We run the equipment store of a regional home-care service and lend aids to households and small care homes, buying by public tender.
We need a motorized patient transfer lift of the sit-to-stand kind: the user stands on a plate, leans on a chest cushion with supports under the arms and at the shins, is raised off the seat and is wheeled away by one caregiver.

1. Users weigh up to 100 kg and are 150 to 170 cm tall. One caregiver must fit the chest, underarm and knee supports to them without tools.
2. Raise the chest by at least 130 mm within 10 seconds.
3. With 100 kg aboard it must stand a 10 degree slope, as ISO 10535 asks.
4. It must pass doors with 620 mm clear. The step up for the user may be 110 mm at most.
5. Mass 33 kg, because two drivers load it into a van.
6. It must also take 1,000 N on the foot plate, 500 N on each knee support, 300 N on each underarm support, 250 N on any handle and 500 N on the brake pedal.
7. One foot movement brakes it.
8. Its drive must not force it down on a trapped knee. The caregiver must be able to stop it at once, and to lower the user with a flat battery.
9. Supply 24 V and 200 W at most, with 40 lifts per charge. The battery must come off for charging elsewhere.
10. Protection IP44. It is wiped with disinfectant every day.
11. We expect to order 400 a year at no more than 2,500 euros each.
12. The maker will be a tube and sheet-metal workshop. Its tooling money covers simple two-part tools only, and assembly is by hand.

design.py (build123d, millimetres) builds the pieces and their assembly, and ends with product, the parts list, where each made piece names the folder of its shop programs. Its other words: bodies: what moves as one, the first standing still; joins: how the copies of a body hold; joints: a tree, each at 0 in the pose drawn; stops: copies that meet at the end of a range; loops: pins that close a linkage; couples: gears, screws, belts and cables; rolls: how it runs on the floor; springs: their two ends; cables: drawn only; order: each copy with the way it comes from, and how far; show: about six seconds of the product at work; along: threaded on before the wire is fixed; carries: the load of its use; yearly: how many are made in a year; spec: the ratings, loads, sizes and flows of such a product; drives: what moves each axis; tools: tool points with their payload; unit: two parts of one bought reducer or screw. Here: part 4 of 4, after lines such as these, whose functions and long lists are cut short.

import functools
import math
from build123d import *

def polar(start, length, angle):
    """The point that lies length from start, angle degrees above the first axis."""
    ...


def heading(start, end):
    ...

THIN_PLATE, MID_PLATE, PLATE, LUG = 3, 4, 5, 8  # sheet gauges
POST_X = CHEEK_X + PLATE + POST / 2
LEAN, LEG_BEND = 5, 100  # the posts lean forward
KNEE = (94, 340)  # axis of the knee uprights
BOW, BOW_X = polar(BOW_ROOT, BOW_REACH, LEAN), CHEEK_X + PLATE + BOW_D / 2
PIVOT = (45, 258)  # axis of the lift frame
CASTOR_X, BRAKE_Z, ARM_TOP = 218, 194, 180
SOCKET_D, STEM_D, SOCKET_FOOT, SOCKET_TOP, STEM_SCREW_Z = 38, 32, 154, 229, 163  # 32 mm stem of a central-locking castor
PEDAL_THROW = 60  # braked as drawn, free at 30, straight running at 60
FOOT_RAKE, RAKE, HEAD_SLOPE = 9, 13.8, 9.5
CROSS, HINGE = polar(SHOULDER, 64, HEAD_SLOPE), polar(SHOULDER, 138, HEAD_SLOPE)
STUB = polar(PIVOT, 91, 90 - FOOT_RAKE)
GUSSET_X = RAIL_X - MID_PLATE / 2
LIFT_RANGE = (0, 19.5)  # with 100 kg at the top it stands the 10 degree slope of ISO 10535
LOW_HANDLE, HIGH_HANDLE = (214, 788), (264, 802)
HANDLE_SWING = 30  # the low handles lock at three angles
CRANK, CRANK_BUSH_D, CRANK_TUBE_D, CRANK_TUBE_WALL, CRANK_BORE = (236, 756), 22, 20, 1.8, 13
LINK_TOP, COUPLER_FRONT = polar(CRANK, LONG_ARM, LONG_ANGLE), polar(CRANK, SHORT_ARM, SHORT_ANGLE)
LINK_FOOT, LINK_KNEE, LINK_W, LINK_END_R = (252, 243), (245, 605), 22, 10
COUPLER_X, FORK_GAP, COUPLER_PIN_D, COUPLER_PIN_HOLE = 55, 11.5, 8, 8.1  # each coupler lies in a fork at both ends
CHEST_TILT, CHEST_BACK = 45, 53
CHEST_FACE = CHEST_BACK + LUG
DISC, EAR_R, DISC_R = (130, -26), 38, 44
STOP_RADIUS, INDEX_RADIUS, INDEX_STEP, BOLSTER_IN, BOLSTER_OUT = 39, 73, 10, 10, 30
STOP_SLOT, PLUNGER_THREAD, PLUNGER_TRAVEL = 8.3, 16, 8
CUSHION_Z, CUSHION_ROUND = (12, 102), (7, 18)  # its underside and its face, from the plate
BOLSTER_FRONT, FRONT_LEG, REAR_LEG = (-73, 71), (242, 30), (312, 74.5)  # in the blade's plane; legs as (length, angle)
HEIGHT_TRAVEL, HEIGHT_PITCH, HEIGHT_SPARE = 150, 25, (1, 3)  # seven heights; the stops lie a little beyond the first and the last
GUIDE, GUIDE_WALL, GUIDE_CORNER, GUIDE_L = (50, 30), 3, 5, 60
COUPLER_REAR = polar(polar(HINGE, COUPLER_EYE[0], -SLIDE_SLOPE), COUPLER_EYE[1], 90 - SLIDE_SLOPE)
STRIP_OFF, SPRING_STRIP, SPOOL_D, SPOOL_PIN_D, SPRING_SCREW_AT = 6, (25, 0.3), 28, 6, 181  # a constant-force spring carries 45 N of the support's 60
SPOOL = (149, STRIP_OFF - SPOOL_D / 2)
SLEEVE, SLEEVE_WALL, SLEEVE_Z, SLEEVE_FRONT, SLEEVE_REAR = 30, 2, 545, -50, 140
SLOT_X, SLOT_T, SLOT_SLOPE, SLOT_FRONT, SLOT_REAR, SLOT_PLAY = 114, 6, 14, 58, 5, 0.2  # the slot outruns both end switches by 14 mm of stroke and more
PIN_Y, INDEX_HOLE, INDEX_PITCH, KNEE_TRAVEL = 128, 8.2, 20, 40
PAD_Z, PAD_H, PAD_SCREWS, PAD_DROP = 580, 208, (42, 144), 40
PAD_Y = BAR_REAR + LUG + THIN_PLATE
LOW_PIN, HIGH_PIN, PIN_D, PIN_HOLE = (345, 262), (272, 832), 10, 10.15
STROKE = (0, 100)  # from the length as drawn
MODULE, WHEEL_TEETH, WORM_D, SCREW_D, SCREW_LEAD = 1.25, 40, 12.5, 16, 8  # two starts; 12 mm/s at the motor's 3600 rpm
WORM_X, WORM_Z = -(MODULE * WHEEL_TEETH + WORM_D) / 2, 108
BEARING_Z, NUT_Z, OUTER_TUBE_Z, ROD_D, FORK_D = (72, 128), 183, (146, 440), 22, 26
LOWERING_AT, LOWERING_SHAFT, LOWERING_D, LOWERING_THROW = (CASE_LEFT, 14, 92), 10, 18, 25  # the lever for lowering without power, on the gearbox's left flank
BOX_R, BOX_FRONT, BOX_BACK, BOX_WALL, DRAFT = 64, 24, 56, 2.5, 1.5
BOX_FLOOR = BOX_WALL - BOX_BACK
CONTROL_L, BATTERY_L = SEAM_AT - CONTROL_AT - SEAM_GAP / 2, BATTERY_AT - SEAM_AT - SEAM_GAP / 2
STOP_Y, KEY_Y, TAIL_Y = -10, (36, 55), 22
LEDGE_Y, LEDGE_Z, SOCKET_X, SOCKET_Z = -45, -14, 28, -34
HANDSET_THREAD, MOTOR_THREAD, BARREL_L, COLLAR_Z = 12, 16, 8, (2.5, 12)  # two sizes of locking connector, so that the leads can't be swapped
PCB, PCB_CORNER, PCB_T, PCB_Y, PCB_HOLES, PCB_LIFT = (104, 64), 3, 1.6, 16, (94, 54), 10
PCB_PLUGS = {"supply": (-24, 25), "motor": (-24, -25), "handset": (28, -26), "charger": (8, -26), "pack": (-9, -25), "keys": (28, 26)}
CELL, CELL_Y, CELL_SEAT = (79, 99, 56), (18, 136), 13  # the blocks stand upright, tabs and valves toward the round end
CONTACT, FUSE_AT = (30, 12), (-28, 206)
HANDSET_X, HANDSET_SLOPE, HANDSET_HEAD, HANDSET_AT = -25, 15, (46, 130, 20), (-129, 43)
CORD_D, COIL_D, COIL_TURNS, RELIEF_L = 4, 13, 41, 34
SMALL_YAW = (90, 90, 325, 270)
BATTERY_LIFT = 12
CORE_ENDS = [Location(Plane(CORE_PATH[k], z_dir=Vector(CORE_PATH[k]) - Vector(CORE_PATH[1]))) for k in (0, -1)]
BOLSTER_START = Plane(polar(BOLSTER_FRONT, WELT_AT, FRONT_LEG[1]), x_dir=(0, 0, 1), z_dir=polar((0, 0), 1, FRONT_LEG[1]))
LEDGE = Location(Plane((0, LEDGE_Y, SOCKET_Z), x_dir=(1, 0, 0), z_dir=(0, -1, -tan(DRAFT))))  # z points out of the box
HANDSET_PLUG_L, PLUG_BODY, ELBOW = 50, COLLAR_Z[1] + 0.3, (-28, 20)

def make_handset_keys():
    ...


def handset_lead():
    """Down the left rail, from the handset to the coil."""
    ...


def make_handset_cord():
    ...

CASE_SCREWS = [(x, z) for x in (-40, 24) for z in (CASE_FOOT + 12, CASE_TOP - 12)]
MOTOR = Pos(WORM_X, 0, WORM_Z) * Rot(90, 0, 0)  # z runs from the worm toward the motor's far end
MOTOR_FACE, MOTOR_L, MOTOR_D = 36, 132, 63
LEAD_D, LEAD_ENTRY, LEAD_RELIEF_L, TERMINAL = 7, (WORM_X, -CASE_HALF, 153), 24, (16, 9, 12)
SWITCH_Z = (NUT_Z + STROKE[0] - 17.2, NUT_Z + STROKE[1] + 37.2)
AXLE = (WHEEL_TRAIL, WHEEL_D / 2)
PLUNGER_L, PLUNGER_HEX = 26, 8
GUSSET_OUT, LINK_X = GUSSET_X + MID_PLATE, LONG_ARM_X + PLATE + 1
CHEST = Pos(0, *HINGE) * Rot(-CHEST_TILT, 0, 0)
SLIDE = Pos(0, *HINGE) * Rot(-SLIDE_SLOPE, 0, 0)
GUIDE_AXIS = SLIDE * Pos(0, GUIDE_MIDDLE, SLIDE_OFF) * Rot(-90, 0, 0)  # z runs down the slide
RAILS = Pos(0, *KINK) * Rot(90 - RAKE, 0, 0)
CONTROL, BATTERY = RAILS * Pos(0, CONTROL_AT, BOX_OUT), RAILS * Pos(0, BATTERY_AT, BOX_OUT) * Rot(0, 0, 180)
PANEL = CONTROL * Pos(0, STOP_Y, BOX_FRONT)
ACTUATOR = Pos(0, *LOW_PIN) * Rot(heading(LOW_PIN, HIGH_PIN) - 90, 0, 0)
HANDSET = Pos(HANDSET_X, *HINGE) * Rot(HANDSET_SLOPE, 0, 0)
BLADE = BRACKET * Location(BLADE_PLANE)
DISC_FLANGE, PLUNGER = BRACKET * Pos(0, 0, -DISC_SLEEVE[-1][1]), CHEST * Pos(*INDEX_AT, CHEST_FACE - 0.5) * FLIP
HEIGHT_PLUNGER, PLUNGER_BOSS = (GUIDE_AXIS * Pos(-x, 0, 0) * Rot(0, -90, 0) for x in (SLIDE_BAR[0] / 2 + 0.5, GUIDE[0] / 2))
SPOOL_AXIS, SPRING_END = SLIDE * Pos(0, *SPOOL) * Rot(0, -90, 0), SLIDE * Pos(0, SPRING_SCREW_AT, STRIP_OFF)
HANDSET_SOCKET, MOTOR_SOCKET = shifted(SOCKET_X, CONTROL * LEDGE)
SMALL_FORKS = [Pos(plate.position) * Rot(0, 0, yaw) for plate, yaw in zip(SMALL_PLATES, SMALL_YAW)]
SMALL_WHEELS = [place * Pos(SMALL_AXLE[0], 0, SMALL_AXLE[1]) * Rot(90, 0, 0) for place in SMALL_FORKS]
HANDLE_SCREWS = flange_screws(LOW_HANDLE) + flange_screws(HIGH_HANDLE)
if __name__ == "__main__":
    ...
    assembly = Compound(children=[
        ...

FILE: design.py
        HANDSET * Pos(0, HANDSET_AT[0], HANDSET_AT[1] + HANDSET_HEAD[2] / 2) * make_handset_keys(),  # Handset keys-1
        Location() * make_handset_cord(),  # Handset cord-1
    ])


# ---- Product
WHITE, BLUE, BLACK, RED = "#f3f0f0 paint", "#a6d6e2 paint", "#1b1b1c paint", "#b8161f paint"
CASE_GREY, ACTUATOR_GREY, CREAM, DARK_RUBBER, BLACK_PLASTIC = "#dcdadb plastic", "#aaa6a4 plastic", "#f1e6e0 plastic", "#55535a rubber", "black plastic"
STEEL, STRONG_STEEL, SHEET_ALLOY, TUBE_ALLOY = "mild steel S235", "structural steel S355", "aluminium 5052-H32", "aluminium 6063-T6"
SEAL = ("rubber EPDM", "black rubber", 0.1)
X, Y, Z = (1, 0, 0), (0, 1, 0), (0, 0, 1)
SIDES = {"right": 1, "left": 2}


def made(material, finish, *names):
    return {name: {"folder": name.lower().replace(" ", "_"), "material": material, "finish": finish} for name in names}


def standard(size, *names, finish="stainless steel"):
    return {name: {"bought": size, "finish": finish} for name in names}


def unit(name, parts):
    """The parts of one bought thing, as name: (material, finish, grams, threads...)."""
    return {part: {"bought": name, "material": material, "finish": finish, "grams": grams, **({"threads": threads} if threads else {})} for part, (material, finish, grams, *threads) in parts.items()}


def thread(male, d, pitch, start, end):
    start, end = ([0, 0, at] if isinstance(at, (int, float)) else list(at) for at in (start, end))
    return {"male": male, "d": d, "pitch": pitch, "from": start, "to": end}


def socket_unit(name, piece, d, grams):
    return unit(name, {piece: ("PA6", CASE_GREY, grams, thread(True, d, 1, -13, 0), thread(True, d, 1, 2, BARREL_L)), f"{piece} nut": ("PA6", CASE_GREY, 1, thread(False, d, 1, 0, 3)), f"{piece} seal": SEAL})


def collar(d):
    return ("PA6", CASE_GREY, 1.5, thread(False, d, 1, COLLAR_Z[0], BARREL_L + 1))


def copies(name, *numbers):
    return [f"{name}-{k}" for k in numbers]


def first(count, *names):
    return [f"{name}-{k + 1}" for name in names for k in range(count)]


def share(k, count, *names):
    """The copies of the right (k = 1) or left side, where each side has count of them."""
    return [f"{name}-{(k - 1) * count + n + 1}" for name in names for n in range(count)]


def spot(place, *point):
    return list((place * Pos(*point)).position)


def way(place, *direction):
    return list((place * Pos(*direction)).position - place.position)


def flip(k, vector):
    """A point or a direction of the right side, for side k."""
    return [vector[0] if k == 1 else -vector[0], *vector[1:]]


def hinge(name, on, moves, at, axis=X, **more):
    return {"name": name, "type": "hinge", "on": on, "moves": moves, "at": list(at), "axis": list(axis), **more}


def slide(name, on, moves, at, axis, travel, **more):
    return {**hinge(name, on, moves, at, axis, **more), "type": "slide", "range": list(travel)}


def joined(how, *pairs):
    return [[a, b, how] for a, others in pairs for b in others]


def put(names, source=None, travel=60, **more):
    return {"put": names.split(",") if isinstance(names, str) else names, **({"from": list(source), "travel": travel} if source else {}), **more}


def pair(name, source, travel=60, count=1):
    """Two steps: the right copies come from source, the left ones from its mirror image."""
    return [put(share(k, count, name), flip(k, source), travel) for k in (1, 2)]


def singly(names, source, travel):
    return [put(name, source, travel) for name in names]


def group(name, *steps):
    return {"group": name, "steps": list(steps)}


def back(direction):
    return [-c for c in direction]


def cable(d, finish, *through):
    """through: (body, place, point, direction), the last two in the place's own axes."""
    return {"d": d, "finish": finish, "through": [[body, spot(place, *point), way(place, *direction)] for body, place, point, direction in through]}


def wire(d, finish, body, place, *through):
    return cable(d, finish, *[(body, place, point, direction) for point, direction in through])


def round_block(side):
    """A wire's way from a tab of the upper block, round its corner and past a screw's well."""
    return [((side * 28, TAB_Y[0], TAB_Z), FORWARD), ((side * 36, TAB_Y[0] - 7, 0), (side, 0, -0.3)), ((side * 52, -25, -6), (side * 0.45, 1, 0)), ((side * 58.2, -6, -6), Y), ((side * 57, 20, -7), Y)]


def both_sides(values):
    return {f"{hand} {name}": value for hand in SIDES for name, value in values.items()}


def slope(angle):
    return [0, *polar((0, 0), 1, angle)]


def plug_at(name, offset=0):
    return (PCB_PLUGS[name][0] + offset, PCB_Y + PCB_PLUGS[name][1], BOX_FLOOR + PCB_LIFT + PCB_T)


DOWNWARD, FORWARD, LEFTWARD = back(Z), back(Y), back(X)
PLATE_UP, BOX_AHEAD, ROD_OUT, POST_UP = way(CHEST, *Z), way(RAILS, *Z), way(ACTUATOR, *Z), slope(90 + LEAN)
LEDGE_OUT, SLIDE_DOWN, SLIDE_OUT = way(CONTROL * LEDGE, *Z), way(SLIDE, *Y), way(SLIDE, *Z)
ACTUATOR_NAME = ("linear actuator for patient hoists, 24 V 170 W, 4000 N, 12 mm/s, 100 mm stroke, IPX4: worm gearbox 40:1 with load brake, two-start lead screw Tr16 x 8 in angular-contact bearings, "
                 "push-only safety coupling that pulls 120 N at most, end switches, damped emergency lowering by lever")
ACTUATOR_BODY = first(1, "Actuator clevis", "Actuator housing", "Actuator cover", "Motor stator", "Actuator tube", "Rod guide with wiper", "End switches", "Terminal block", "Tube seal", "Lead strain relief") + first(2, "Screw bearing outer ring") + first(4, "Actuator screw")
ACTUATOR_ROD = first(1, "Actuator rod", "Actuator fork", "Drive nut", "Backup nut")
ACTUATOR_SCREW = first(1, "Lead screw", "Worm wheel", "Safety coupling", "Coupling spring") + first(2, "Screw bearing inner ring")
BOXES = (first(1, "Control back", "Control front", "Battery back", "Battery front", "Control board", "Keypad", "Stop button", "Stop button nut", "Stop button contacts", "Charge socket", "Charge socket nut",
               "Handset plug", "Actuator plug", "Battery socket", "Battery plug", "Fuse holder", "Insert M4", "Battery stud", "Thumb screw", "Mounting rail", "Handset", "Handset keys", "Handset cord",
               "Box gasket", "Battery gasket", "Blade seal", "Vent patch", "Stop button seal", "Charge socket seal", "Handset plug collar", "Actuator plug collar", "Handset socket", "Handset socket nut", "Handset socket seal", "Motor socket", "Motor socket nut", "Motor socket seal")
         + first(2, "Battery block", "Battery pad") + first(3, "Gauge lamp") + first(4, "Rail screw", "Rail washer", "Box screw") + first(5, "Insert M5", "Board screw") + first(8, "Shell screw", "Shell screw O-ring"))
SMALL_CASTOR = ("Small castor fork", "Small castor seal", "Small castor axle")
CHEST_COVER, BOLSTER_COVER = ("Chest cover face", "Chest cover boxing", "Chest cover back"), ("Bolster cover right half", "Bolster cover left half", "Bolster cover end")
CUSHION_SCREW = "Cushion screw with thread lock"
HEIGHT_RANGE = (-HEIGHT_SPARE[0], HEIGHT_TRAVEL + HEIGHT_SPARE[1])
INDEX_TURNS = 17 * 360  # a handle's index screw is out
RED_WIRE, BLACK_WIRE, GREY_CORD, VINYL = "red plastic", BLACK_PLASTIC, "#d9d6d8 plastic", "#c4c8d8 plastic"
LEAD_LOOP = [((WORM_X + shift, -122, z), way_) for shift, z, way_ in ((-9, 156, Y), (0, 216, FORWARD), (9, 156, Y))]  # 190 mm of slack over the motor
TERMINAL_FOOT = (LEAD_ENTRY[1] + 8, LEAD_ENTRY[2] - TERMINAL[2] / 2)
TAB_Y, TAB_Z, BLADE_Z, BLOCK_L = [y - CELL[1] / 2 - 6 for y in CELL_Y], BOX_FLOOR + CELL_SEAT + 46, -CONTACT[1] / 2, BOX_WALL + 11.9

product = {
    "name": "Sit-to-stand transfer lift",
    "yearly": 400,
    "pieces": {
        **made(STEEL, WHITE, "Tie", "Outrigger", "Castor socket", "Brake tube"),
        **made(STRONG_STEEL, WHITE, "Leg", "Bow", "Cheek", "Knee ear", "Castor arm", "Bearer", "Actuator foot", "Link foot",
               "Handle flange", "Right low handle", "Left low handle", "Right high handle", "Left high handle"),
        **made(STEEL, BLUE, "Pivot boss", "Hinge boss"),
        **made(STRONG_STEEL, BLUE, "Rail", "Pivot tube", "Hinge tube", "Cross tube", "Stub", "Actuator head", "Gusset", "Box strap", "Box bridge"),
        **made(STEEL, BLACK, "Knee boss", "Upright spacer"),
        **made(STRONG_STEEL, BLACK, "Crank tube", "Long arm", "Short arm", "Upright", "Stop lug", "Yoke tube", "Hinge lug", "Coupler lug", "Guide gusset", "Slide guide", "Plunger boss"),
        **made("wear steel 450 HB", BLACK, "Slot plate"),
        **made(STRONG_STEEL, RED, "Pedal hub", "Brake shaft"), **made(SHEET_ALLOY, RED, "Pedal lever"),
        **made(SHEET_ALLOY, BLUE, "Footplate"),
        **made(SHEET_ALLOY, BLACK, "Chest plate", "Slide plug", "Slide stay", "Right bolster bracket", "Left bolster bracket", "Pad plate", "Bar plate", "Tilt link", "Coupler"),
        **made(SHEET_ALLOY, WHITE, "Sleeve ear"),
        **made(SHEET_ALLOY, "aluminium", "Mounting rail"),
        **made(TUBE_ALLOY, "aluminium", "Tread"), **made(TUBE_ALLOY, WHITE, "Sleeve"), **made(TUBE_ALLOY, BLACK, "Knee bar"),
        **made("aluminium 6061-T6", BLACK, "Bolster core", "Slide bar", "Slide head"),
        **made("steel C45", "blackened steel", "Pivot shaft", "Hinge shaft", "Crank shaft", "Disc sleeve"),
        **made("alloy steel 42CrMo4", "blackened steel", "Roller"),
        **made("phosphor bronze", "bronze", "Crank bush"),
        **made("acetal (POM)", BLACK_PLASTIC, "Brake bush", "Bolster shim"),
        **made("rubber", "#2e2c2e rubber", "Foot strip"),
        **made("plywood", "#8f90a0 paint", "Chest board", "Pad board"),
        **made("foam", "#a9a9b0 rubber", "Chest cushion", "Right bolster", "Left bolster"),
        **made("fabric", VINYL, *CHEST_COVER, *BOLSTER_COVER),  # vinyl cloth on a knitted backing
        **made("foam", "#8f90a0 plastic", "Knee pad"),  # integral-skin foam
        **made("ABS V0", CASE_GREY, "Control back", "Control front", "Battery back", "Battery front"),
        **made("FR4", "green", "Control board"),
        **unit(ACTUATOR_NAME, {
            "Actuator clevis": ("aluminium", "aluminium", 110), "Actuator housing": ("PA6-GF30", ACTUATOR_GREY, 260, *[thread(False, 4.2, 1.4, (x, 0, z), (x, -16, z)) for x, z in CASE_SCREWS]),
            "Actuator cover": ("PA6-GF30", ACTUATOR_GREY, 170), "Actuator screw": ("steel", "zinc steel", 2, thread(True, 4.2, 1.4, 0, -19)),
            "Motor stator": ("steel", "zinc steel", 560), "Motor rotor with worm": ("steel", "copper", 420), "Worm wheel": ("acetal", "white plastic", 46), "Lead screw": ("steel", "steel", 277),
            "Screw bearing inner ring": ("steel", "steel", 12), "Screw bearing outer ring": ("steel", "steel", 25), "Drive nut": ("acetal", "white plastic", 24), "Backup nut": ("steel", "steel", 15),
            "Actuator rod": ("stainless steel", "stainless steel", 260), "Actuator fork": ("aluminium", "aluminium", 45), "Actuator tube": ("aluminium", "#b4b0ae paint", 222),
            "Rod guide with wiper": ("PA6", ACTUATOR_GREY, 14), "End switches": ("FR4", BLACK_PLASTIC, 12), "Terminal block": ("PA6", "white plastic", 3),
            "Safety coupling": ("sintered steel", "steel", 16), "Coupling spring": ("spring steel", "steel", 1.5),
            "Lowering lever": ("PA6-GF30", "#d8202c plastic", 45), "Tube seal": ("TPE", "#e3cf6e rubber", 5), "Lead strain relief": ("TPU", GREY_CORD, 2)}),
        **unit("twin-wheel castor 125 mm, 100 kg, central brake with detents, stem 32 mm with two M8 holes, cam for an 11 mm hexagon", {
            "Castor stem": ("steel", "zinc steel", 260, thread(False, 8, 1.25, (-STEM_D / 2, 0, STEM_SCREW_Z), (STEM_D / 2, 0, STEM_SCREW_Z)), thread(False, 8, 1.25, (0, -STEM_D / 2, STEM_SCREW_Z), (0, STEM_D / 2, STEM_SCREW_Z))),
            "Castor cam": ("sintered steel", "steel", 35), "Castor body": ("PA6", CREAM, 270), "Castor wheels": ("PA6", CREAM, 210), "Castor tyre": ("TPU", DARK_RUBBER, 75)}),
        **unit("swivel castor 63 mm, 86 high, 80 kg, plate with holes 84 x 54", {
            "Small castor plate": ("steel", "#26282b paint", 140), "Small castor fork": ("steel", "#3a3d42 paint", 105), "Small castor seal": ("TPE", "#e0602c plastic", 3),
            "Small castor axle": ("steel", "zinc steel", 25), "Small castor wheel": ("TPE", "#77757a rubber", 60)}),
        **unit("emergency stop button 22 mm, 40 mm head, twist release, 1 NC, 24 V 16 A", {
            "Stop button": ("PA6", CASE_GREY, 14, thread(True, 22, 1.5, -13, -0.5)), "Stop button head": ("PA6", "#f5283c plastic", 14),
            "Stop button nut": ("PA6", "grey plastic", 4, thread(False, 22, 1.5, 0, 6)), "Stop button contacts": ("PA6", "grey plastic", 17), "Stop button seal": SEAL}),
        **socket_unit("connector: keyed panel socket M12, 3 poles, 5 V, IPX4", "Handset socket", HANDSET_THREAD, 4),
        **socket_unit("connector: keyed panel socket M16, 2 poles, 24 V 15 A, IPX4", "Motor socket", MOTOR_THREAD, 6),
        **unit("DC panel socket 5.5 x 2.5, M12, for the 24 V 0.3 A charger", {"Charge socket": ("PA6", BLACK_PLASTIC, 5, thread(True, 12, 1, -14, 0)), "Charge socket nut": ("brass", "nickel", 2, thread(False, 12, 1, 0, 3)), "Charge socket seal": SEAL}),
        **unit("closed-cell silicone sponge cord 1.6 mm, bonded to a ring of 455", {"Box gasket": ("foam", "light grey rubber", 0.6)}),
        **unit("closed-cell silicone sponge cord 1.6 mm, bonded to a ring of 769", {"Battery gasket": ("foam", "light grey rubber", 1)}),
        **unit("self-adhesive vent membrane 14 mm, ePTFE, IP67", {"Vent patch": ("PET", "white plastic", 0.1)}),
        **unit("handset with two hold-to-run keys and a hook, 5 V, IPX4", {"Handset": ("ABS", CASE_GREY, 110), "Handset keys": ("PET", "#dff0f6 plastic", 2)}),
        **unit("coiled cable 3 x 0.14 mm2 with keyed M12 plug and locking collar", {"Handset cord": ("TPU", GREY_CORD, 40), "Handset plug": ("TPU", GREY_CORD, 7), "Handset plug collar": collar(HANDSET_THREAD)}),
        **unit("connector: keyed angle plug M16 with locking collar, 2 poles, 24 V 15 A", {"Actuator plug": ("TPU", GREY_CORD, 12), "Actuator plug collar": collar(MOTOR_THREAD)}),
        **unit("membrane keypad, two hold-to-run keys, battery gauge of three LEDs 2 V 5 mA, self-adhesive, with a six-core tail", {"Keypad": ("PET", "#f2f8fa plastic", 3), "Gauge lamp": ("PET", "#4f7a4a plastic", 0.1)}),
        **unit("blade plug for battery packs, 2 poles, 20 A", {"Battery plug": ("PA6", BLACK_PLASTIC, 9)}),
        **unit("blade socket for battery packs, 2 poles, 20 A, with face seal", {"Battery socket": ("PA6", BLACK_PLASTIC, 9), "Blade seal": ("foam", "black rubber", 0.2)}),
        **unit("sealed lead battery 12 V 3 Ah, 79 x 56 x 99, tabs 4.8", {"Battery block": ("ABS", BLACK_PLASTIC, 1100)}),
        **unit("self-adhesive foam pad 60 x 70 x 8", {"Battery pad": ("foam", "black rubber", 3)}),
        **unit("fuse holder with blade fuse 15 A 32 V", {"Fuse holder": ("PA6", BLACK_PLASTIC, 10)}),
        **unit("foam grip for 22 mm tube, closed end, 240 long", {"Low grip": ("foam", "#67636a rubber", 22)}),
        **unit("foam grip for 22 mm tube, closed end, 265 long", {"High grip": ("foam", "#67636a rubber", 24)}),
        **unit("domed plug for tube 38 x 3, ribbed", {"Dome cap": ("TPE", BLACK_PLASTIC, 9)}),
        **unit("tube plug 30 x 30, ribbed", {"Sleeve plug": ("LDPE", BLACK_PLASTIC, 5)}),
        **unit("nut cap M8, 13 across flats", {"Nut cap": ("LDPE", BLACK_PLASTIC, 2)}),
        **unit("bolt cap M8, 13 across flats, with skirt for a 24 mm washer", {"Pivot cap": ("LDPE", BLACK_PLASTIC, 3)}),
        **unit("detent pin 8 x 30 with ring, stainless, 30 kN double shear", {"Ring pin": ("stainless steel", "stainless steel", 19), "Pin ring": ("stainless steel", "stainless steel", 1.5)}),
        **unit("flanged composite bush 16 x 18 x 17, flange 24", {"Pivot bush": ("steel", "steel", 8.3)}),
        **unit("flanged composite bush 12 x 14 x 9, flange 20, bronze-backed", {"Roller bush": ("bronze", "bronze", 4.3)}),
        **unit("flanged composite bush 10 x 12 x 9, flange 18", {"Knee bush": ("steel", "steel", 3.3)}),
        **unit("flanged composite bush 8 x 10 x 9.5, flange 15", {"Link bush": ("steel", "steel", 2.7)}),
        **unit("shoulder screw 10 x 40, M8, ISO 7379, 12.9", {"Knee screw": ("steel", "blackened steel", 39, thread(True, 8, 1.25, 0, -13))}),
        **unit("shoulder screw 8 x 10, M6, ISO 7379, 12.9", {"Link screw": ("steel", "blackened steel", 11, thread(True, 6, 1, 0, -11))}),
        **unit("shoulder screw 8 x 10, M6, ISO 7379, zinc plated", {"Bolster stop screw": ("steel", "zinc steel", 11, thread(True, 6, 1, 0, -11))}),
        **unit("index plunger M16 x 1.5, pin 8, travel 8, with rest position", {"Index plunger body": ("steel", "blackened steel", 35, thread(True, PLUNGER_THREAD, 1.5, 0, PLUNGER_L - 1)), "Index plunger": ("steel", BLACK_PLASTIC, 35)}),
        **unit("thin nut ISO 8675 M16 x 1.5", {"Plunger lock nut": ("steel", "blackened steel", 18, thread(False, PLUNGER_THREAD, 1.5, 0, 8))}),
        **unit("index plunger M16 x 1.5, pin 8, travel 8, without rest position", {"Height plunger body": ("steel", "blackened steel", 35, thread(True, PLUNGER_THREAD, 1.5, 0, PLUNGER_L - 1)), "Height plunger": ("steel", BLACK_PLASTIC, 35)}),
        **unit("telescope liner for a 40 x 20 tube in 50 x 30 x 3, 20 long, with snap pips", {"Guide liner": ("PA6", BLACK_PLASTIC, 6)}),
        **unit("constant-force spring 45 N, strip 25 x 0.3, 250 mm of travel, on a spool with a 6 mm bore", {"Balance spring spool": ("stainless steel", "stainless steel", 34), "Balance spring strip": ("stainless spring steel 301", "stainless steel", 2.3)}),
        **unit("clevis pin 6 x 60 with groove for DIN 6799 5", {"Spool pin": ("steel", "zinc steel", 14)}),
        **unit("shaft circlip DIN 471 16 x 1, groove 15.2 x 1.1", {"Hinge circlip": ("spring steel", "blackened spring steel", 0.756)}),
        **unit("aluminium round spacer M6 x 4, plain, outside 14", {"Castor spacer": ("aluminium", "aluminium", 1.3)}),
        **unit("clevis pin 8 x 21 with groove for DIN 6799 6, hardened", {"Coupler pin": ("steel", "zinc steel", 10.5)}),
        **unit("tube plug for 30 x 2.5, ribbed", {"Core plug": ("LDPE", BLACK_PLASTIC, 3.3)}),
        **unit("vinyl welt cord 3 mm, cut to length", {"Bolster welt": ("fabric", VINYL, 2)}),
        **unit("coil zip, size 5, closed end, 490 long", {"Bolster zip": ("fabric", VINYL, 7)}),
        **unit("shoulder screw 5 x 6, M4, 12.9", {"Battery stud": ("steel", "blackened steel", 3.4, thread(True, 4, 0.7, 0, -8))}),
        **unit("knurled thumb screw M5 x 12, DIN 464", {"Thumb screw": ("steel", "zinc steel", 16, thread(True, 5, 0.8, 0, -12))}),
        **unit("tee nut M6 x 9, four prongs, steel", {"Tee nut": ("mild steel", "zinc steel", 3.8, thread(False, 6, 1, -7.7, 1.3))}),
        **unit("carriage bolt M6 x 20, DIN 603, class 4.6, zinc plated", {"Pad clamp bolt": ("steel", "zinc steel", 6.9, thread(True, 6, 1, -20, -5))}),
        **unit("knurled nut M6, high, 24 wide, DIN 466, zinc plated", {"Pad clamp nut": ("steel", "zinc steel", 23, thread(False, 6, 1, 0, 15))}),
        **unit("clevis pin 10 x 26 with groove for DIN 6799 8, hardened", {"Actuator pin": ("steel", "zinc steel", 19)}),
        **unit("spring pin ISO 8752 4 x 22", {"Crank pin": ("spring steel", "blackened steel", 1.5)}),
        **unit("large washer ISO 7093 M8, 24 x 2", {"Pivot washer": ("steel", "zinc steel", 6.2)}),
        **unit("washer ISO 7092 M12, 20 x 2", {"Roller washer": ("stainless steel", "stainless steel", 2.9)}),
        # Screws without a lock nut go in with medium thread lock, all but the handles' index screws, the pads' clamp bolts and those in the plastic cases
        **standard("DIN6799 9", "Roller clip"), **standard("DIN6799 8", "Clip"), **standard("DIN6799 6", "Coupler clip"), **standard("DIN6799 5", "Spool clip"), **standard("ISO7089 M8", "Knee washer"), **standard("ISO7089 M4", "Rail washer"),
        **standard("ORING 4x1", "Shell screw O-ring", finish="black rubber"), **standard("INSERT M5x6", "Insert M5", finish="brass"), **standard("INSERT M4x6", "Insert M4", finish="brass"),
        **standard("ISO10642 M6x20", "Footplate screw"), **standard("ISO10642 M6x25", "Rear footplate screw"), **standard("ISO4017 M8x16", "Pivot bolt"), **standard("ISO4017 M8x50", "Sleeve bolt"),
        **standard("ISO4762 M6x8", "Knee stop screw"),
        **standard("ISO7380 M8x20", "Handle screw"), **standard("ISO7380 M8x30", "Disc screw"), **standard("ISO7380 M8x12", "Stem screw"),
        **standard("ISO7380 M6x16", CUSHION_SCREW),
        **standard("ISO7380 M5x16", "Tread screw", "Slide screw"), **standard("ISO7380 M5x12", "Box screw", "Stay screw"), **standard("ISO7380 M4x8", "Rail screw", "Hub screw", "Strip screw"),
        **standard("ISO7040 M8", "Handle nut", "Disc nut", "Knee nut"), **standard("ISO7040 M6", "Footplate nut"), **standard("ISO4035 M6", "Link lock nut"),
        **standard("TAPPING 3.5x16", "Shell screw"), **standard("TAPPING 2.9x9.5", "Board screw"),
    },
    # Rollers turn on their stubs, pivot shafts and pins float in their eyes, and pin rings swing; each is listed with the body that carries it
    # The nut of a low handle's index screw is in the hand while that screw is out, and is listed with the handle
    "bodies": {
        "base": ["Leg-1"],
        "frame": (first(1, "Pivot tube", "Hinge tube", "Cross tube", "Actuator head", "Box strap", "Box bridge", "Right high handle", "Left high handle") + first(4, "Pivot bush") + copies("Handle flange", 3, 4)
                  + first(2, "Rail", "Pivot boss", "Hinge boss", "Gusset", "Stub", "Roller", "Roller bush", "Roller washer", "Roller clip", "High grip", "Crank bush") + copies("Handle screw", 3, 4, 7, 8) + copies("Handle nut", 3, 4, 7, 8) + BOXES),
        "stop button": ["Stop button head-1"],
        "actuator": ACTUATOR_BODY + ["Actuator pin-1", "Clip-1"],
        "rod": ACTUATOR_ROD + ["Actuator pin-2", "Clip-2"],
        "lead screw": ACTUATOR_SCREW,
        "rotor": ["Motor rotor with worm-1"],
        "lowering lever": ["Lowering lever-1"],
        "link": ["Tilt link-1", *first(2, "Link bush")],
        "crank": first(1, "Crank tube", "Crank shaft", "Crank pin", "Long arm") + first(4, "Short arm") + first(2, "Coupler pin", "Coupler clip") + ["Link screw-2", "Link lock nut-2"],
        "yoke": (first(1, "Yoke tube", "Slide guide", "Plunger boss", "Hinge shaft", "Height plunger body", "Balance spring spool", "Spool pin", "Spool clip") + ["Plunger lock nut-3"]
                 + first(2, "Hinge lug", "Guide gusset", "Guide liner", "Hinge circlip") + first(4, "Coupler lug") + share(2, 2, "Coupler pin", "Coupler clip")),
        "height plunger": ["Height plunger-1"],
        "chest": (first(1, "Chest plate", "Slide head", "Slide bar", "Slide plug", "Slide stay", "Strip screw", "Balance spring strip", "Chest board", "Chest cushion", *CHEST_COVER)
                  + first(2, "Slide screw", "Stay screw", "Index plunger body", "Plunger lock nut") + first(4, "Tee nut", CUSHION_SCREW)),
        "pedal": ["Tread-1", *first(2, "Pedal lever", "Pedal hub", "Brake shaft", "Brake bush", "Hub screw", "Castor cam"), *first(4, "Tread screw")],

        **{f"{hand} {name}": parts for hand, k in SIDES.items() for name, parts in {
            "coupler": [f"Coupler-{k}", *share(k + 1, 2, "Link bush")],
            "bolster": [f"{hand.title()} bolster bracket-1", f"{hand.title()} bolster-1", *share(k, 2, "Core plug"),
                        *share(k, 1, "Bolster core", *BOLSTER_COVER, "Bolster zip", "Bolster welt", "Bolster shim", "Bolster stop screw", "Disc sleeve", "Disc screw", "Disc nut")],
            "plunger": [f"Index plunger-{k}"],
            "handle": [f"{hand.title()} low handle-1", *share(k, 1, "Handle flange", "Low grip"), f"Handle screw-{4 * k - 3}", *share(2 * k - 1, 2, "Handle nut")],
            "handle index screw": [f"Handle screw-{4 * k - 2}"],
            "upright": share(k, 1, "Upright", "Knee boss", "Upright spacer", "Slot plate", "Stop lug", "Knee stop screw", "Sleeve", "Sleeve bolt", "Sleeve plug") + share(k, 2, "Knee bush", "Sleeve ear") + share(2 * k, 1, "Knee nut", "Nut cap"),
            "ring pin": share(k, 1, "Ring pin", "Pin ring"),
            "knee bar": share(k, 1, "Knee bar", "Bar plate") + share(k, 2, "Pad clamp bolt", "Pad clamp nut"),
            "knee pad": share(k, 1, "Pad plate", "Pad board", "Knee pad") + share(k + 1, 4, "Tee nut", CUSHION_SCREW),
            "castor": [f"Castor body-{k}"],
            "wheels": [f"Castor wheels-{k}", *share(k, 2, "Castor tyre")]}.items()},
        **{f"small fork {k}": share(k, 1, *SMALL_CASTOR) for k in (1, 2, 3, 4)},
        **{f"small wheel {k}": [f"Small castor wheel-{k}"] for k in (1, 2, 3, 4)},
    },
    # Of what is listed as pressed, tee nuts hold by their prongs, and inserts are melted in
    "joins": [
        *joined("weld", ("Bow-1", first(2, "Leg", "Cheek") + first(1, "Actuator foot", "Link foot")), ("Tie-1", first(2, "Leg")), ("Actuator head-1", first(1, "Cross tube", "Hinge tube")),
                ("Box strap-1", first(2, "Rail")), ("Box bridge-1", first(2, "Gusset")), ("Crank tube-1", ["Long arm-1", *first(4, "Short arm")]),
                ("Yoke tube-1", first(2, "Hinge lug", "Guide gusset") + first(4, "Coupler lug")), ("Slide guide-1", [*first(2, "Guide gusset"), "Plunger boss-1"]),
                ("Slide head-1", first(1, "Chest plate", "Slide bar")), ("Slide bar-1", ["Slide plug-1"])),
        *joined("press", ("Crank pin-1", first(1, "Crank tube", "Crank shaft")), ("Tilt link-1", first(2, "Link bush")), ("Control back-1", first(4, "Insert M5")), ("Battery back-1", ["Insert M5-5", "Insert M4-1"]),
                ("Lead screw-1", first(2, "Screw bearing inner ring")), ("Drive nut-1", ["Backup nut-1"]), ("Actuator tube-1", ["Rod guide with wiper-1"]),
                ("Chest board-1", first(4, "Tee nut"))),
        *joined("press", *[(f"Pivot bolt-{k}", [f"Pivot cap-{k}"]) for k in (1, 2)], *[(f"Knee nut-{k}", [f"Nut cap-{k}"]) for k in (1, 2, 3, 4)]),
        *joined("glue", ("Footplate-1", first(2, "Foot strip")), ("Chest board-1", first(1, "Chest cushion", "Chest cover back")), ("Control front-1", ["Keypad-1"]), ("Actuator housing-1", ["Terminal block-1"]),
                ("Control back-1", ["Battery plug-1"]), ("Battery back-1", first(1, "Battery socket", "Vent patch"))),  # plug and socket are bedded in sealant
        *joined("sew", ("Chest cover boxing-1", first(1, "Chest cover face", "Chest cover back"))),
        *joined("snap", ("Slide guide-1", first(2, "Guide liner")), ("Hinge shaft-1", first(2, "Hinge circlip")), ("Spool pin-1", ["Spool clip-1"]), *[(f"Coupler pin-{k}", [f"Coupler clip-{k}"]) for k in (1, 2, 3, 4)]),
        ["Handset-1", "Hinge tube-1", "snap"],  # its hook springs over the tube, and it lifts off by hand
        *[join for hand, k in SIDES.items() for join in (
            *joined("weld", (f"Leg-{k}", share(k, 1, "Cheek", "Knee ear", "Outrigger") + [f"Bearer-{k + 2}"]), (f"Outrigger-{k}", [f"Bearer-{k}"]),
                    (f"Cheek-{k}", share(k, 1, "Castor arm", "Brake tube")), (f"Castor socket-{k}", share(k, 1, "Castor arm", "Brake tube")),
                    (f"Rail-{k}", first(1, "Pivot tube", "Hinge tube", "Cross tube") + share(k, 1, "Gusset", "Stub")), ("Pivot tube-1", [f"Pivot boss-{k}"]), ("Hinge tube-1", [f"Hinge boss-{k}"]),
                    (f"Brake shaft-{k}", [f"Pedal hub-{k}"]), (f"{hand.title()} low handle-1", [f"Handle flange-{k}"]), (f"{hand.title()} high handle-1", [f"Handle flange-{k + 2}"]),
                    (f"Upright-{k}", share(k, 1, "Knee boss", "Upright spacer", "Slot plate", "Stop lug")), (f"Sleeve-{k}", share(k, 2, "Sleeve ear")), (f"Knee bar-{k}", [f"Bar plate-{k}"]),
                    (f"{hand.title()} bolster bracket-1", [f"Bolster core-{k}"])),
            *joined("press", (f"Pivot boss-{k}", [f"Pivot bush-{k}"]), (f"Hinge boss-{k}", [f"Pivot bush-{k + 2}"]), (f"Gusset-{k}", [f"Crank bush-{k}"]), (f"Coupler-{k}", share(k + 1, 2, "Link bush")),
                    (f"Knee boss-{k}", share(k, 2, "Knee bush")), (f"Sleeve-{k}", [f"Sleeve plug-{k}"]), (f"Castor socket-{k}", [f"Dome cap-{k}"]), (f"Pad board-{k}", share(k + 1, 4, "Tee nut")),
                    (f"{hand.title()} low handle-1", [f"Low grip-{k}"]), (f"{hand.title()} high handle-1", [f"High grip-{k}"]), (f"Roller-{k}", [f"Roller bush-{k}"]), (f"Bolster core-{k}", share(k, 2, "Core plug"))),
            *joined("glue", (f"Pad board-{k}", [f"Knee pad-{k}"]), (f"Battery block-{k}", [f"Battery pad-{k}"])),
            *joined("snap", (f"Stub-{k}", [f"Roller clip-{k}"]), (f"Actuator pin-{k}", [f"Clip-{k}"])),
            *joined("overmould", (f"{hand.title()} bolster-1", [f"{hand.title()} bolster bracket-1", f"Bolster core-{k}"])),
            *joined("sew", *[(f"Bolster cover {half} half-{k}", share(k, 1, "Bolster cover end", "Bolster welt", "Bolster zip")) for half in SIDES], (f"Bolster cover right half-{k}", [f"Bolster cover left half-{k}"])))],
    ],
    "joints": [
        hinge("lift", "base", "frame", (0, *PIVOT), range=list(LIFT_RANGE)),
        hinge("actuator swing", "base", "actuator", (0, *LOW_PIN)),
        slide("stroke", "actuator", "rod", spot(ACTUATOR, 0, 0, OUTER_TUBE_Z[1]), ROD_OUT, STROKE),
        hinge("lead screw", "actuator", "lead screw", spot(ACTUATOR, 0, 0, BEARING_Z[1]), ROD_OUT),
        hinge("motor", "actuator", "rotor", spot(ACTUATOR * MOTOR, 0, 0, MOTOR_FACE), way(ACTUATOR * MOTOR, *Z)),
        hinge("tilt link", "base", "link", (LINK_X + LUG / 2, *LINK_FOOT)),
        hinge("crank", "frame", "crank", (0, *CRANK)),
        hinge("chest tilt", "frame", "yoke", (0, *HINGE)),
        slide("height plunger", "yoke", "height plunger", spot(HEIGHT_PLUNGER, 0, 0, 10), LEFTWARD, (0, PLUNGER_TRAVEL), holds_by=["Height plunger-1", "Height plunger body-1"]),
        slide("height", "yoke", "chest", spot(GUIDE_AXIS, 0, 0, 0), SLIDE_DOWN, HEIGHT_RANGE, after={"height plunger": PLUNGER_TRAVEL}, holds_by=["Height plunger-1", "Slide bar-1"]),
        hinge("lowering lever", "actuator", "lowering lever", spot(ACTUATOR, *LOWERING_AT), LEFTWARD, range=[0, LOWERING_THROW], holds_by="hand"),  # the coupling's spring brings it back
        hinge("pedal", "base", "pedal", (0, 0, BRAKE_Z), range=[-PEDAL_THROW, 0], holds_by=["Castor cam-1", "Castor stem-1"]),  # detents and brake shoes inside the castors are left out
        slide("stop button", "frame", "stop button", spot(PANEL, 0, 0, 9), back(BOX_AHEAD), (0, 5), holds_by=["Stop button head-1", "Stop button-1"]),  # it latches, and a twist frees it
        # Chest support, bolsters, low handles and knee bars move freely with their plunger, screw or pin out, and lock only at their holes
        *[joint for hand, k in SIDES.items() for joint in (
            hinge(f"{hand} coupler", "crank", f"{hand} coupler", flip(k, (COUPLER_X, *COUPLER_FRONT))),
            slide(f"{hand} plunger", "chest", f"{hand} plunger", flip(k, spot(PLUNGER, 0, 0, 10)), back(PLATE_UP), (0, PLUNGER_TRAVEL), holds_by=[f"Index plunger-{k}", f"Index plunger body-{k}"]),
            hinge(f"{hand} bolster", "chest", f"{hand} bolster", flip(k, spot(CHEST, *DISC, CHEST_BACK + LUG / 2)), back(PLATE_UP) if k == 1 else PLATE_UP, range=[-BOLSTER_IN, BOLSTER_OUT],
                  after={f"{hand} plunger": PLUNGER_TRAVEL}, holds_by=[f"Index plunger-{k}", f"{hand.title()} bolster bracket-1"]),
            {**hinge(f"{hand} handle index screw", f"{hand} handle", f"{hand} handle index screw", flip(k, (GUSSET_X, *HANDLE_SCREWS[1])), flip(k, X), range=[0, INDEX_TURNS], comes_out=True), "type": "screw", "pitch": 1.25},
            hinge(f"{hand} handle", "frame", f"{hand} handle", flip(k, (GUSSET_OUT, *LOW_HANDLE)), range=[-HANDLE_SWING, HANDLE_SWING],
                  after={f"{hand} handle index screw": INDEX_TURNS}, holds_by=[f"Handle nut-{4 * k - 2}", f"Gusset-{k}"]),
            hinge(f"{hand} knee", "base", f"{hand} upright", flip(k, (POST_X, *KNEE))),
            slide(f"{hand} ring pin", f"{hand} upright", f"{hand} ring pin", flip(k, (POST_X, PIN_Y, SLEEVE_Z)), Z, (0, 45), comes_out=True),
            slide(f"{hand} knee slide", f"{hand} upright", f"{hand} knee bar", flip(k, (POST_X, PIN_Y - 40, SLEEVE_Z)), Y, (-KNEE_TRAVEL, KNEE_TRAVEL), comes_out=True,
                  after={f"{hand} ring pin": 45}, holds_by=[f"Ring pin-{k}", f"Knee bar-{k}"]),
            slide(f"{hand} pad height", f"{hand} knee bar", f"{hand} knee pad", flip(k, (POST_X, PAD_Y - THIN_PLATE, SLEEVE_Z)), Z, (-PAD_DROP, 0), holds_by=[f"Pad clamp bolt-{2 * k}", f"Pad plate-{k}"]),
            hinge(f"{hand} castor", "base", f"{hand} castor", flip(k, (CASTOR_X, 0, 135)), Z),
            hinge(f"{hand} wheels", f"{hand} castor", f"{hand} wheels", flip(k, (CASTOR_X, *AXLE))))],
        *[joint for k, (fork_at, wheel_at) in enumerate(zip(SMALL_FORKS, SMALL_WHEELS), 1) for joint in (
            hinge(f"small castor {k}", "base", f"small fork {k}", spot(fork_at, 0, 0, -12), Z),
            hinge(f"small wheel {k}", f"small fork {k}", f"small wheel {k}", spot(wheel_at, 0, 0, 0), way(wheel_at, *Z)))],
    ],
    "stops": [
        *[{"joint": "stroke", "at": end, "between": ["Drive nut-1", "End switches-1"]} for end in STROKE],
        *[{"joint": "pedal", "at": end, "between": ["Castor cam-1", "Castor stem-1"]} for end in (-PEDAL_THROW, 0)],
        *[{"joint": "height", "at": end, "between": between} for end, between in zip(HEIGHT_RANGE, (["Slide stay-1", "Guide liner-2"], ["Slide head-1", "Guide liner-1"]))],
        *[{"joint": "lowering lever", "at": end, "between": ["Lowering lever-1", "Actuator cover-1"]} for end in (0, LOWERING_THROW)],
        *[{"joint": f"{hand} {name}", "at": end, "between": between} for hand, k in SIDES.items() for name, ends, between in (
            ("bolster", (-BOLSTER_IN, BOLSTER_OUT), [f"Bolster stop screw-{k}", "Chest plate-1"]),
            ("handle", (-HANDLE_SWING, HANDLE_SWING), [f"Handle screw-{4 * k - 3}", f"Gusset-{k}"]),
            ("knee slide", (-KNEE_TRAVEL,), [f"Knee bar-{k}", f"Sleeve plug-{k}"]),
            ("ring pin", (0,), [f"Ring pin-{k}", f"Sleeve-{k}"]),
            ("pad height", (-PAD_DROP, 0), [f"Pad clamp bolt-{2 * k}", f"Pad plate-{k}"])) for end in ends],
    ],
    "loops": [
        {"between": ["rod", "frame"], "at": [0, *HIGH_PIN], "axis": list(X)},
        {"between": ["link", "crank"], "at": [LINK_X + LUG / 2, *LINK_TOP], "axis": list(X)},
        *[{"between": [f"{hand} coupler", "yoke"], "at": flip(k, (COUPLER_X, *COUPLER_REAR)), "axis": list(X)} for hand, k in SIDES.items()],
        *[{"between": [f"{hand} upright", "frame"], "type": "slot", "at": flip(k, (SLOT_X + SLOT_T / 2, *STUB)), "axis": list(X), "along": slope(SLOT_SLOPE)} for hand, k in SIDES.items()],
    ],
    "couples": [
        {"follows": "lead screw", "drive": "stroke", "ratio": -360 / SCREW_LEAD, "between": ["Lead screw-1", "Drive nut-1"], "unit": True},
        {"follows": "motor", "drive": "lead screw", "ratio": WHEEL_TEETH, "between": ["Motor rotor with worm-1", "Worm wheel-1"], "unit": True},
    ],
    "springs": [{"copy": "Balance spring strip-1", "from": ["yoke", spot(SLIDE, 0, SPOOL[0], STRIP_OFF)], "to": ["chest", spot(SPRING_END, 0, 0, 0)]}],
    # The actuator's lever is 0.30 to 0.27 m. Of its 4000 N the controller allows 3600 N at the bottom, falling to 2400 N at the top: 1.5 to 1.8 times what 100 kg need at the bottom.
    # It only pushes: the frame comes down by its weight, and stays where it meets a knee while the coupling slips.
    "drives": [{"joint": "lift", "by": ["Motor stator-1", "Motor rotor with worm-1"], "rated": 880, "peak": 1070, "speed": 2.4, "brake": True}],
    "tools": [{"on": "Chest cushion-1", "at": spot(CHEST, 0, 130, CHEST_FACE + CUSHION_Z[1]), "payload_kg": 100}],
    "rolls": {"along": list(Y), "wheels": [[f"{hand} wheels", f"Castor tyre-{2 * k}"] for hand, k in SIDES.items()] + [[f"small wheel {k}", f"Small castor wheel-{k}"] for k in (3, 4)]},  # the middle pair only meets the floor at thresholds
    # Rails. 24 V, 15 A: two 12 V blocks in series, fuse, recessed socket on the battery, blade plug on the box, stop button (NC, in the plus lead), board; 1.5 mm2 throughout.
    # 5 V, 50 mA: the board's regulator, for the controller, the keys, the gauge's three lamps and the buzzer; the charger feeds it too.
    # Charge: 28.8 V 0.3 A from a 24 V lead charger, socket, fuse and diode on the board, and a lead to the battery's side of the stop contact, so that the pack charges with the stop latched.
    # Motor, 7 A rated: two reversing relays and a soft-start MOSFET with shunt, which holds the start to 7.5 A instead of 12, M16 socket, two-core lead; the relays short it at rest.
    # Overload: lifting is cut off at 6.4 A at the bottom, falling to 4.7 A at the top (the stroke is counted from the current's ripple), and lowering at 2.5 A.
    # End switches: in series with the motor inside the actuator, each bridged by a diode. Brake: the worm and its load brake.
    # Handset (M12 socket, three cores) and keypad (six cores, with the lamps) have key inputs of their own, and the keypad overrules the handset. The stop button takes the battery from the drive.
    # Without power, the red lever on the actuator's gearbox lowers the user for as long as it is held up.
    # The plugs and push-on terminals at the wires' ends inside the boxes are left out
    "cables": [
        wire(2.5, RED_WIRE, "frame", BATTERY, *round_block(-1), ((-56, 150, -12), Y), ((-50, 184, -24), Y), ((FUSE_AT[0] - 10, FUSE_AT[1] - 11, -28), X)),
        wire(2.5, RED_WIRE, "frame", BATTERY, ((FUSE_AT[0] + 10, FUSE_AT[1] - 11, -28), X), ((-8, BATTERY_L - BLOCK_L, BLADE_Z), Y)),
        wire(2.5, BLACK_WIRE, "frame", BATTERY, *round_block(1), ((52, 58, -8), Y), ((36, 72, -8), LEFTWARD), ((-18, 72, 2), LEFTWARD), ((-28, TAB_Y[1], TAB_Z), Y)),
        wire(2.5, BLACK_WIRE, "frame", BATTERY, ((28, TAB_Y[1], TAB_Z), FORWARD), ((38, 72, TAB_Z), X), ((50, 86, TAB_Z), Y), ((50, 182, 4), Y), ((24, 200, -2), LEFTWARD), ((8, BATTERY_L - BLOCK_L, BLADE_Z), Y)),
        wire(2.5, RED_WIRE, "frame", CONTROL, ((8, CONTROL_L - BLOCK_L, BLADE_Z), FORWARD), ((4, STOP_Y + 19, -12), FORWARD)),
        wire(2.5, RED_WIRE, "frame", CONTROL, ((-10, STOP_Y - 12, -12), LEFTWARD), ((-30, 0, -12), Y), ((-27, 25, -14), Y), (plug_at("supply", -2.5), DOWNWARD)),
        wire(2.5, RED_WIRE, "frame", CONTROL, (plug_at("pack"), Z), ((-16, -2, -26), Y), ((-14, 20, -16), X), ((-4, STOP_Y + 19, -12), FORWARD)),
        wire(2.5, BLACK_WIRE, "frame", CONTROL, ((-8, CONTROL_L - BLOCK_L, BLADE_Z), FORWARD), (plug_at("supply", 2.5), DOWNWARD)),
        *[wire(2.5, finish, "frame", CONTROL, (plug_at("motor", offset), Z), ((offset - SOCKET_X, LEDGE_Y + 13, SOCKET_Z), FORWARD)) for finish, offset in ((RED_WIRE, -2.5), (BLACK_WIRE, 2.5))],
        wire(3, GREY_CORD, "frame", CONTROL, (plug_at("handset"), Z), ((SOCKET_X, LEDGE_Y + 13, SOCKET_Z), FORWARD)),
        *[wire(1.5, finish, "frame", CONTROL, (plug_at("charger", offset), Z), ((offset, LEDGE_Y + 14, SOCKET_Z), FORWARD)) for finish, offset in ((RED_WIRE, -1.25), (BLACK_WIRE, 1.25))],
        wire(1, "clear", "frame", CONTROL, (plug_at("keys"), Z), ((0, TAIL_Y, 12), Z), ((0, TAIL_Y, BOX_FRONT), Z)),
        wire(CORD_D, GREY_CORD, "frame", Location(), *[(handset_lead() @ (k / 4), handset_lead() % (k / 4)) for k in range(5)]),
        cable(LEAD_D, GREY_CORD, ("frame", MOTOR_SOCKET, (0, *ELBOW), FORWARD), *[("actuator", ACTUATOR, *point) for point in LEAD_LOOP],
              *[("actuator", ACTUATOR * Pos(0, y, 0), LEAD_ENTRY, Y) for y in (-LEAD_RELIEF_L, 3)]),
        wire(2, RED_WIRE, "actuator", ACTUATOR, ((WORM_X - 3, *TERMINAL_FOOT), DOWNWARD), ((WORM_X - 3, -23, 130), DOWNWARD), ((WORM_X - 3, -MOTOR_FACE, WORM_Z + 9), FORWARD)),
        wire(2, BLACK_WIRE, "actuator", ACTUATOR, ((WORM_X + 3, *TERMINAL_FOOT), DOWNWARD), ((WORM_X + 3, -23, 135), DOWNWARD), ((-20, 0, 122), Y), ((-1.5, 24, 132), Z), ((-1.5, 25, SWITCH_Z[0] - 10), Z)),
        wire(2, BLACK_WIRE, "actuator", ACTUATOR, ((1.5, 25, SWITCH_Z[0] - 10), DOWNWARD), ((1.5, 24, 130), DOWNWARD), ((-24, 0, 119), FORWARD), ((WORM_X + 3, -MOTOR_FACE, WORM_Z + 9), FORWARD)),
    ],
    "order": [
        put("Leg-1,Leg-2"), put("Tie-1", Z), put("Bow-1", slope(LEAN)), *pair("Cheek", FORWARD, 160), *pair("Knee ear", X), *pair("Castor arm", X), put(first(2, "Castor socket"), Z), put(first(2, "Brake tube"), Z),
        *pair("Outrigger", X), put(first(4, "Bearer"), Z), put("Actuator foot-1", slope(heading(BOW, LOW_PIN))), put("Link foot-1", slope(heading(BOW, LINK_FOOT))),
        put("Footplate-1", path=[[0, 0, 12], [0, 700, 0]]), put(first(2, "Foot strip"), Z, 20), put(first(8, "Footplate screw", "Rear footplate screw"), Z, 28), put(first(8, "Castor spacer"), DOWNWARD, 20),
        *[put(share(k, 1, "Small castor plate", *SMALL_CASTOR, "Small castor wheel"), DOWNWARD) for k in (1, 2, 3, 4)],
        *singly(first(16, "Footplate nut"), DOWNWARD, 12),
        *[put(share(k, 1, "Castor stem", "Castor cam", "Castor body", "Castor wheels") + share(k, 2, "Castor tyre"), DOWNWARD, 80) for k in (1, 2)],
        put("Stem screw-1", X, 20), put("Stem screw-3", LEFTWARD, 20), put("Stem screw-2,Stem screw-4", FORWARD, 20), put(first(2, "Dome cap"), Z, 20), *pair("Brake bush", LEFTWARD, 20),
        *[step for hand, k in SIDES.items() for step in (
            group(f"{hand} lever", put(f"Brake shaft-{k}"), put(f"Pedal hub-{k}", flip(k, LEFTWARD), 20), put(f"Pedal lever-{k}", flip(k, X), 140), put(f"Hub screw-{k}", flip(k, LEFTWARD), 20)),
            put(f"@{hand} lever", flip(k, LEFTWARD), 140))],
        put("Tread-1", FORWARD), *pair("Tread screw", X, 20, 2),
        group("frame", put("Cross tube-1"), put("Actuator head-1", slope(HEAD_SLOPE - 45)), put("Hinge tube-1", slope(HEAD_SLOPE + 45)), *pair("Rail", X), put("Pivot tube-1", slope(-90 - FOOT_RAKE)),
              *pair("Pivot boss", X, 25), *pair("Hinge boss", X, 25), put(first(2, "Gusset"), slope(-45)), *pair("Stub", X), put("Box strap-1", back(BOX_AHEAD)), put("Box bridge-1", back(BOX_AHEAD)),
              put("Pivot bush-1,Pivot bush-3", X, 25), put("Pivot bush-2,Pivot bush-4", LEFTWARD, 25), *pair("Crank bush", LEFTWARD, 20),
              *[step for hand, k in SIDES.items() for step in (
                  group(f"{hand} roller", put(f"Roller-{k}"), put(f"Roller bush-{k}", flip(k, LEFTWARD), 12)), put(f"@{hand} roller", flip(k, X), 20),
                  group(f"{hand} upright", put(f"Upright-{k}"), put(f"Knee boss-{k}", flip(k, X), 35), put(f"Upright spacer-{k}", flip(k, X), 35), put(f"Slot plate-{k}", FORWARD), put(f"Stop lug-{k}", Y),
                        put(f"Knee bush-{2 * k - 1}", flip(k, X), 15), put(f"Knee bush-{2 * k}", flip(k, LEFTWARD), 15), put(f"Knee stop screw-{k}", flip(k, X), 15),
                        group(f"{hand} sleeve", put(f"Sleeve-{k}"), put(share(k, 2, "Sleeve ear"), DOWNWARD), put(f"Sleeve plug-{k}", FORWARD, 20)), put(f"@{hand} sleeve", Z),
                        put(f"Sleeve bolt-{k}", flip(k, LEFTWARD), 51), put(f"Knee nut-{2 * k}", flip(k, X), 15)),
                  put(f"@{hand} upright", flip(k, X), 30))],
              *pair("Roller washer", X, 15), put(first(2, "Roller clip"), FORWARD, 14)),
        put("@frame", POST_UP, 160), put("Pivot shaft-1", X, 230),
        *pair("Knee screw", LEFTWARD, 56), *pair("Knee washer", X, 15), put("Knee nut-1", X, 15), put("Knee nut-3", LEFTWARD, 15), *pair("Nut cap", X, 20, 2),
        *[step for hand, k in SIDES.items() for height, n in (("high", 1), ("low", 0)) for step in (
            group(f"{hand} {height} handle", put(f"{hand.title()} {height} handle-1"), put(f"Handle flange-{k + 2 * n}", flip(k, LEFTWARD), 15), put(f"{height.title()} grip-{k}", along=f"{hand.title()} {height} handle-1")),
            put(f"@{hand} {height} handle", flip(k, X), 20), *singly(share(2 * k - 1 + n, 2, "Handle screw"), flip(k, X), 22), put(share(2 * k - 1 + n, 2, "Handle nut"), flip(k, LEFTWARD), 12))],
        group("control box", put("Control back-1"), put(first(4, "Insert M5"), back(BOX_AHEAD), 10), put(first(1, "Handset socket", "Handset socket seal", "Motor socket", "Motor socket seal", "Charge socket", "Charge socket seal"), LEDGE_OUT, 20),
              put(first(1, "Handset socket nut", "Motor socket nut", "Charge socket nut"), path=[way(CONTROL * LEDGE, 0, 0, -13), way(CONTROL, 0, 0, 60)]), put("Control board-1", BOX_AHEAD), put(first(4, "Board screw"), BOX_AHEAD, 12), put("Battery plug-1", BOX_AHEAD, 20),
              group("control front", put("Control front-1"), put(["Keypad-1", *first(3, "Gauge lamp")], BOX_AHEAD, 10), put("Box gasket-1", back(BOX_AHEAD), 10),
                    put("Stop button-1,Stop button head-1,Stop button seal-1", BOX_AHEAD, 20), put("Stop button nut-1", back(BOX_AHEAD), 15), put("Stop button contacts-1", back(BOX_AHEAD), 15)),
              put(first(4, "Shell screw O-ring"), BOX_AHEAD, 10), put("@control front", BOX_AHEAD), put(first(4, "Shell screw"), back(BOX_AHEAD), 75), put("Mounting rail-1", back(BOX_AHEAD), 20), put(first(4, "Box screw"), back(BOX_AHEAD), 15)),
        put("@control box", BOX_AHEAD, 100), put(first(4, "Rail washer"), back(BOX_AHEAD), 40), put(first(4, "Rail screw"), back(BOX_AHEAD), 40),
        group("linkage", put("Crank tube-1"), put("Long arm-1", X), *[put(f"Short arm-{k + n}", flip(k, X), 40) for n in (2, 0) for k in (1, 2)],
              group("link", put("Tilt link-1"), put(first(2, "Link bush"), LEFTWARD, 15)), put("@link", Y), put("Link screw-2", X, 22), put("Link lock nut-2", LEFTWARD, 8),
              *[step for hand, k in SIDES.items() for step in (
                  group(f"{hand} coupler", put(f"Coupler-{k}"), put(share(k + 1, 2, "Link bush"), flip(k, LEFTWARD), 15)), put(f"@{hand} coupler", Z, 30),
                  put(f"Coupler pin-{k}", flip(k, X), 24), put(f"Coupler clip-{k}", Z, 12))]),
        put("@linkage", Y, 200), put("Crank shaft-1", X, 180), put("Crank pin-1", Y, 30), put("Link screw-1", X, 22), put("Link lock nut-1", LEFTWARD, 8),
        put(ACTUATOR_BODY + ACTUATOR_ROD + ACTUATOR_SCREW + first(1, "Motor rotor with worm", "Lowering lever"), Y, 300), *singly(first(2, "Actuator pin"), X, 28), *singly(first(2, "Clip"), FORWARD, 12),
        group("yoke", put("Yoke tube-1"), put(first(4, "Coupler lug"), back(SLIDE_OUT), 30), *pair("Hinge lug", X, 20), put(first(2, "Guide gusset"), SLIDE_DOWN, 30), put("Slide guide-1", SLIDE_OUT, 40), put("Plunger boss-1", LEFTWARD, 15),
              put("Guide liner-1", back(SLIDE_DOWN), 22), put("Guide liner-2", SLIDE_DOWN, 22),
              put(first(1, "Balance spring spool", "Balance spring strip"), back(SLIDE_OUT), 30), put("Spool pin-1", LEFTWARD, 62), put("Spool clip-1", back(SLIDE_OUT), 12)),
        put("@yoke", SLIDE_OUT, 80), put("Hinge shaft-1", X, 235), *pair("Hinge circlip", X, 10),
        *[step for k in (1, 2) for step in (put(f"Coupler pin-{k + 2}", path=[flip(k, (-22, 0, 0)), way(SLIDE, 0, 120, -15)]), put(f"Coupler clip-{k + 2}", back(SLIDE_OUT), 12))],
        group("chest", put("Slide bar-1"), put("Slide plug-1", SLIDE_DOWN, 12), put("Slide head-1", back(SLIDE_DOWN), 20), put("Chest plate-1", PLATE_UP, 30),
              *[step for hand, k in SIDES.items() for step in (
                  group(f"{hand} bolster", put(f"{hand.title()} bolster bracket-1"), put(f"Bolster core-{k}", flip(k, way(BLADE, *Y)), 30),
                        *[put(plug, flip(k, way(BLADE * end, *Z)), 15) for plug, end in zip(share(k, 2, "Core plug"), CORE_ENDS)], put(f"{hand.title()} bolster-1", in_place="poured"),
                        *[put(f"{panel}-{k}", along=f"{hand.title()} bolster-1") for panel in BOLSTER_COVER], put(f"Bolster zip-{k}", flip(k, way(BLADE, *polar((0, 0), 1, -FRONT_LEG[1]), 0)), 40),
                        put(f"Bolster welt-{k}", flip(k, way(BLADE * Location(BOLSTER_START), *DOWNWARD)), 15)),
                  put(f"Bolster shim-{k}", PLATE_UP, 10), put(f"@{hand} bolster", PLATE_UP), put(f"Disc sleeve-{k}", back(PLATE_UP), 12), put(share(k, 1, "Disc screw", "Bolster stop screw"), back(PLATE_UP), 32),
                  put(f"Disc nut-{k}", PLATE_UP, 13), put(f"Plunger lock nut-{k}", back(PLATE_UP), 12), put(share(k, 1, "Index plunger body", "Index plunger"), back(PLATE_UP), 26))],
              group("chest cushion", put("Chest board-1"), put(first(4, "Tee nut"), PLATE_UP, 15), put("Chest cushion-1", PLATE_UP, 15), *[put(f"{panel}-1", along="Chest cushion-1") for panel in CHEST_COVER]),
              put("@chest cushion", way(CHEST, *Y), 300), put(first(4, CUSHION_SCREW), back(PLATE_UP), 18)),
        put("@chest", path=[way(SLIDE, 0, -GUIDE_L - 10, 0), way(SLIDE, 0, 0, 120)]), put("Slide stay-1", SLIDE_DOWN, 40), put(first(2, "Slide screw"), SLIDE_DOWN, 18), put(first(2, "Stay screw"), back(PLATE_UP), 14),
        put("Strip screw-1", back(SLIDE_OUT), 10), put("Plunger lock nut-3", LEFTWARD, 12), put(first(1, "Height plunger body", "Height plunger"), LEFTWARD, 30),
        *[step for name in ("Pivot washer", "Pivot bolt", "Pivot cap") for step in pair(name, X, 25)],
        *[step for hand, k in SIDES.items() for step in (
            group(f"{hand} knee pad", put(f"Pad board-{k}"), put(share(k + 1, 4, "Tee nut"), Y, 15), put(f"Knee pad-{k}", Y, 15), put(share(k, 2, "Pad clamp bolt"), FORWARD, 15),
                  put(f"Pad plate-{k}", FORWARD, 25), put(share(k + 1, 4, CUSHION_SCREW), FORWARD, 18),
                  group(f"{hand} knee bar", put(f"Knee bar-{k}"), put(f"Bar plate-{k}", Y)), put(f"@{hand} knee bar", FORWARD), put(share(k, 2, "Pad clamp nut"), FORWARD, 12)),
            put(f"@{hand} knee pad", Y, 145), put(share(k, 1, "Ring pin", "Pin ring"), Z, 45))],
        group("battery", put("Battery back-1"), put("Insert M5-5,Insert M4-1", back(BOX_AHEAD), 10), put("Battery stud-1", back(BOX_AHEAD), 12), put("Fuse holder-1,Vent patch-1", BOX_AHEAD), put("Board screw-5", BOX_AHEAD, 12),
              put(first(2, "Battery block"), BOX_AHEAD), put(first(2, "Battery pad"), BOX_AHEAD, 10), put("Battery socket-1,Blade seal-1", BOX_AHEAD, 20), put(share(2, 4, "Shell screw O-ring"), BOX_AHEAD, 10),
              group("battery front", put("Battery front-1"), put("Battery gasket-1", back(BOX_AHEAD), 10)), put("@battery front", BOX_AHEAD, 30), put(share(2, 4, "Shell screw"), back(BOX_AHEAD), 75)),
        put("@battery", path=[way(RAILS, 0, BATTERY_LIFT, 0), way(RAILS, 0, 0, 100)]), put("Thumb screw-1", back(BOX_AHEAD), 14),
        put("Handset-1,Handset keys-1", way(HANDSET, *Z), 40), put(first(1, "Handset plug", "Handset plug collar", "Actuator plug", "Actuator plug collar"), LEDGE_OUT, 11), put("Handset cord-1", in_place="threaded"),
    ],
    "show": [
        {"move": both_sides({"ring pin": 45, "plunger": PLUNGER_TRAVEL, "handle index screw": INDEX_TURNS}) | {"height plunger": PLUNGER_TRAVEL, "pedal": -PEDAL_THROW / 2, "small castor 3": SMALL_YAW[3] - SMALL_YAW[2]}, "seconds": 0.4},
        {"move": both_sides({"knee slide": INDEX_PITCH, "bolster": BOLSTER_OUT, "handle": -HANDLE_SWING}) | {"height": 4 * HEIGHT_PITCH}, "seconds": 0.6},
        {"move": {"roll": 250}, "seconds": 0.9},
        {"move": both_sides({"bolster": 0, "handle": 0}) | {"height": 2 * HEIGHT_PITCH}, "seconds": 0.5},
        {"move": both_sides({"ring pin": 0, "plunger": 0, "handle index screw": 0}) | {"height plunger": 0, "pedal": 0}, "seconds": 0.4},
        {"move": {"lift": LIFT_RANGE[1]}, "seconds": 2.4}, {"move": {"lift": 0}, "seconds": 1.4},
    ],
    "carries": [{"on": ["Chest cushion-1"], "newtons": 1000}],
    "spec": {"size": [None, 550, None], "grams": 33000, "volts": 24, "watts": 200, "ip": 44,
             "loads": [{"on": "Footplate-1", "newtons": 1000, "way": DOWNWARD}, {"on": "Knee pad-1", "newtons": 500, "way": FORWARD}, {"on": "Right bolster-1", "newtons": 300, "way": DOWNWARD},
                       {"on": "Low grip-1", "newtons": 250, "way": DOWNWARD}, {"on": "High grip-1", "newtons": 250, "way": list(Y)}, {"on": "Tread-1", "newtons": 500, "way": DOWNWARD}]},
}
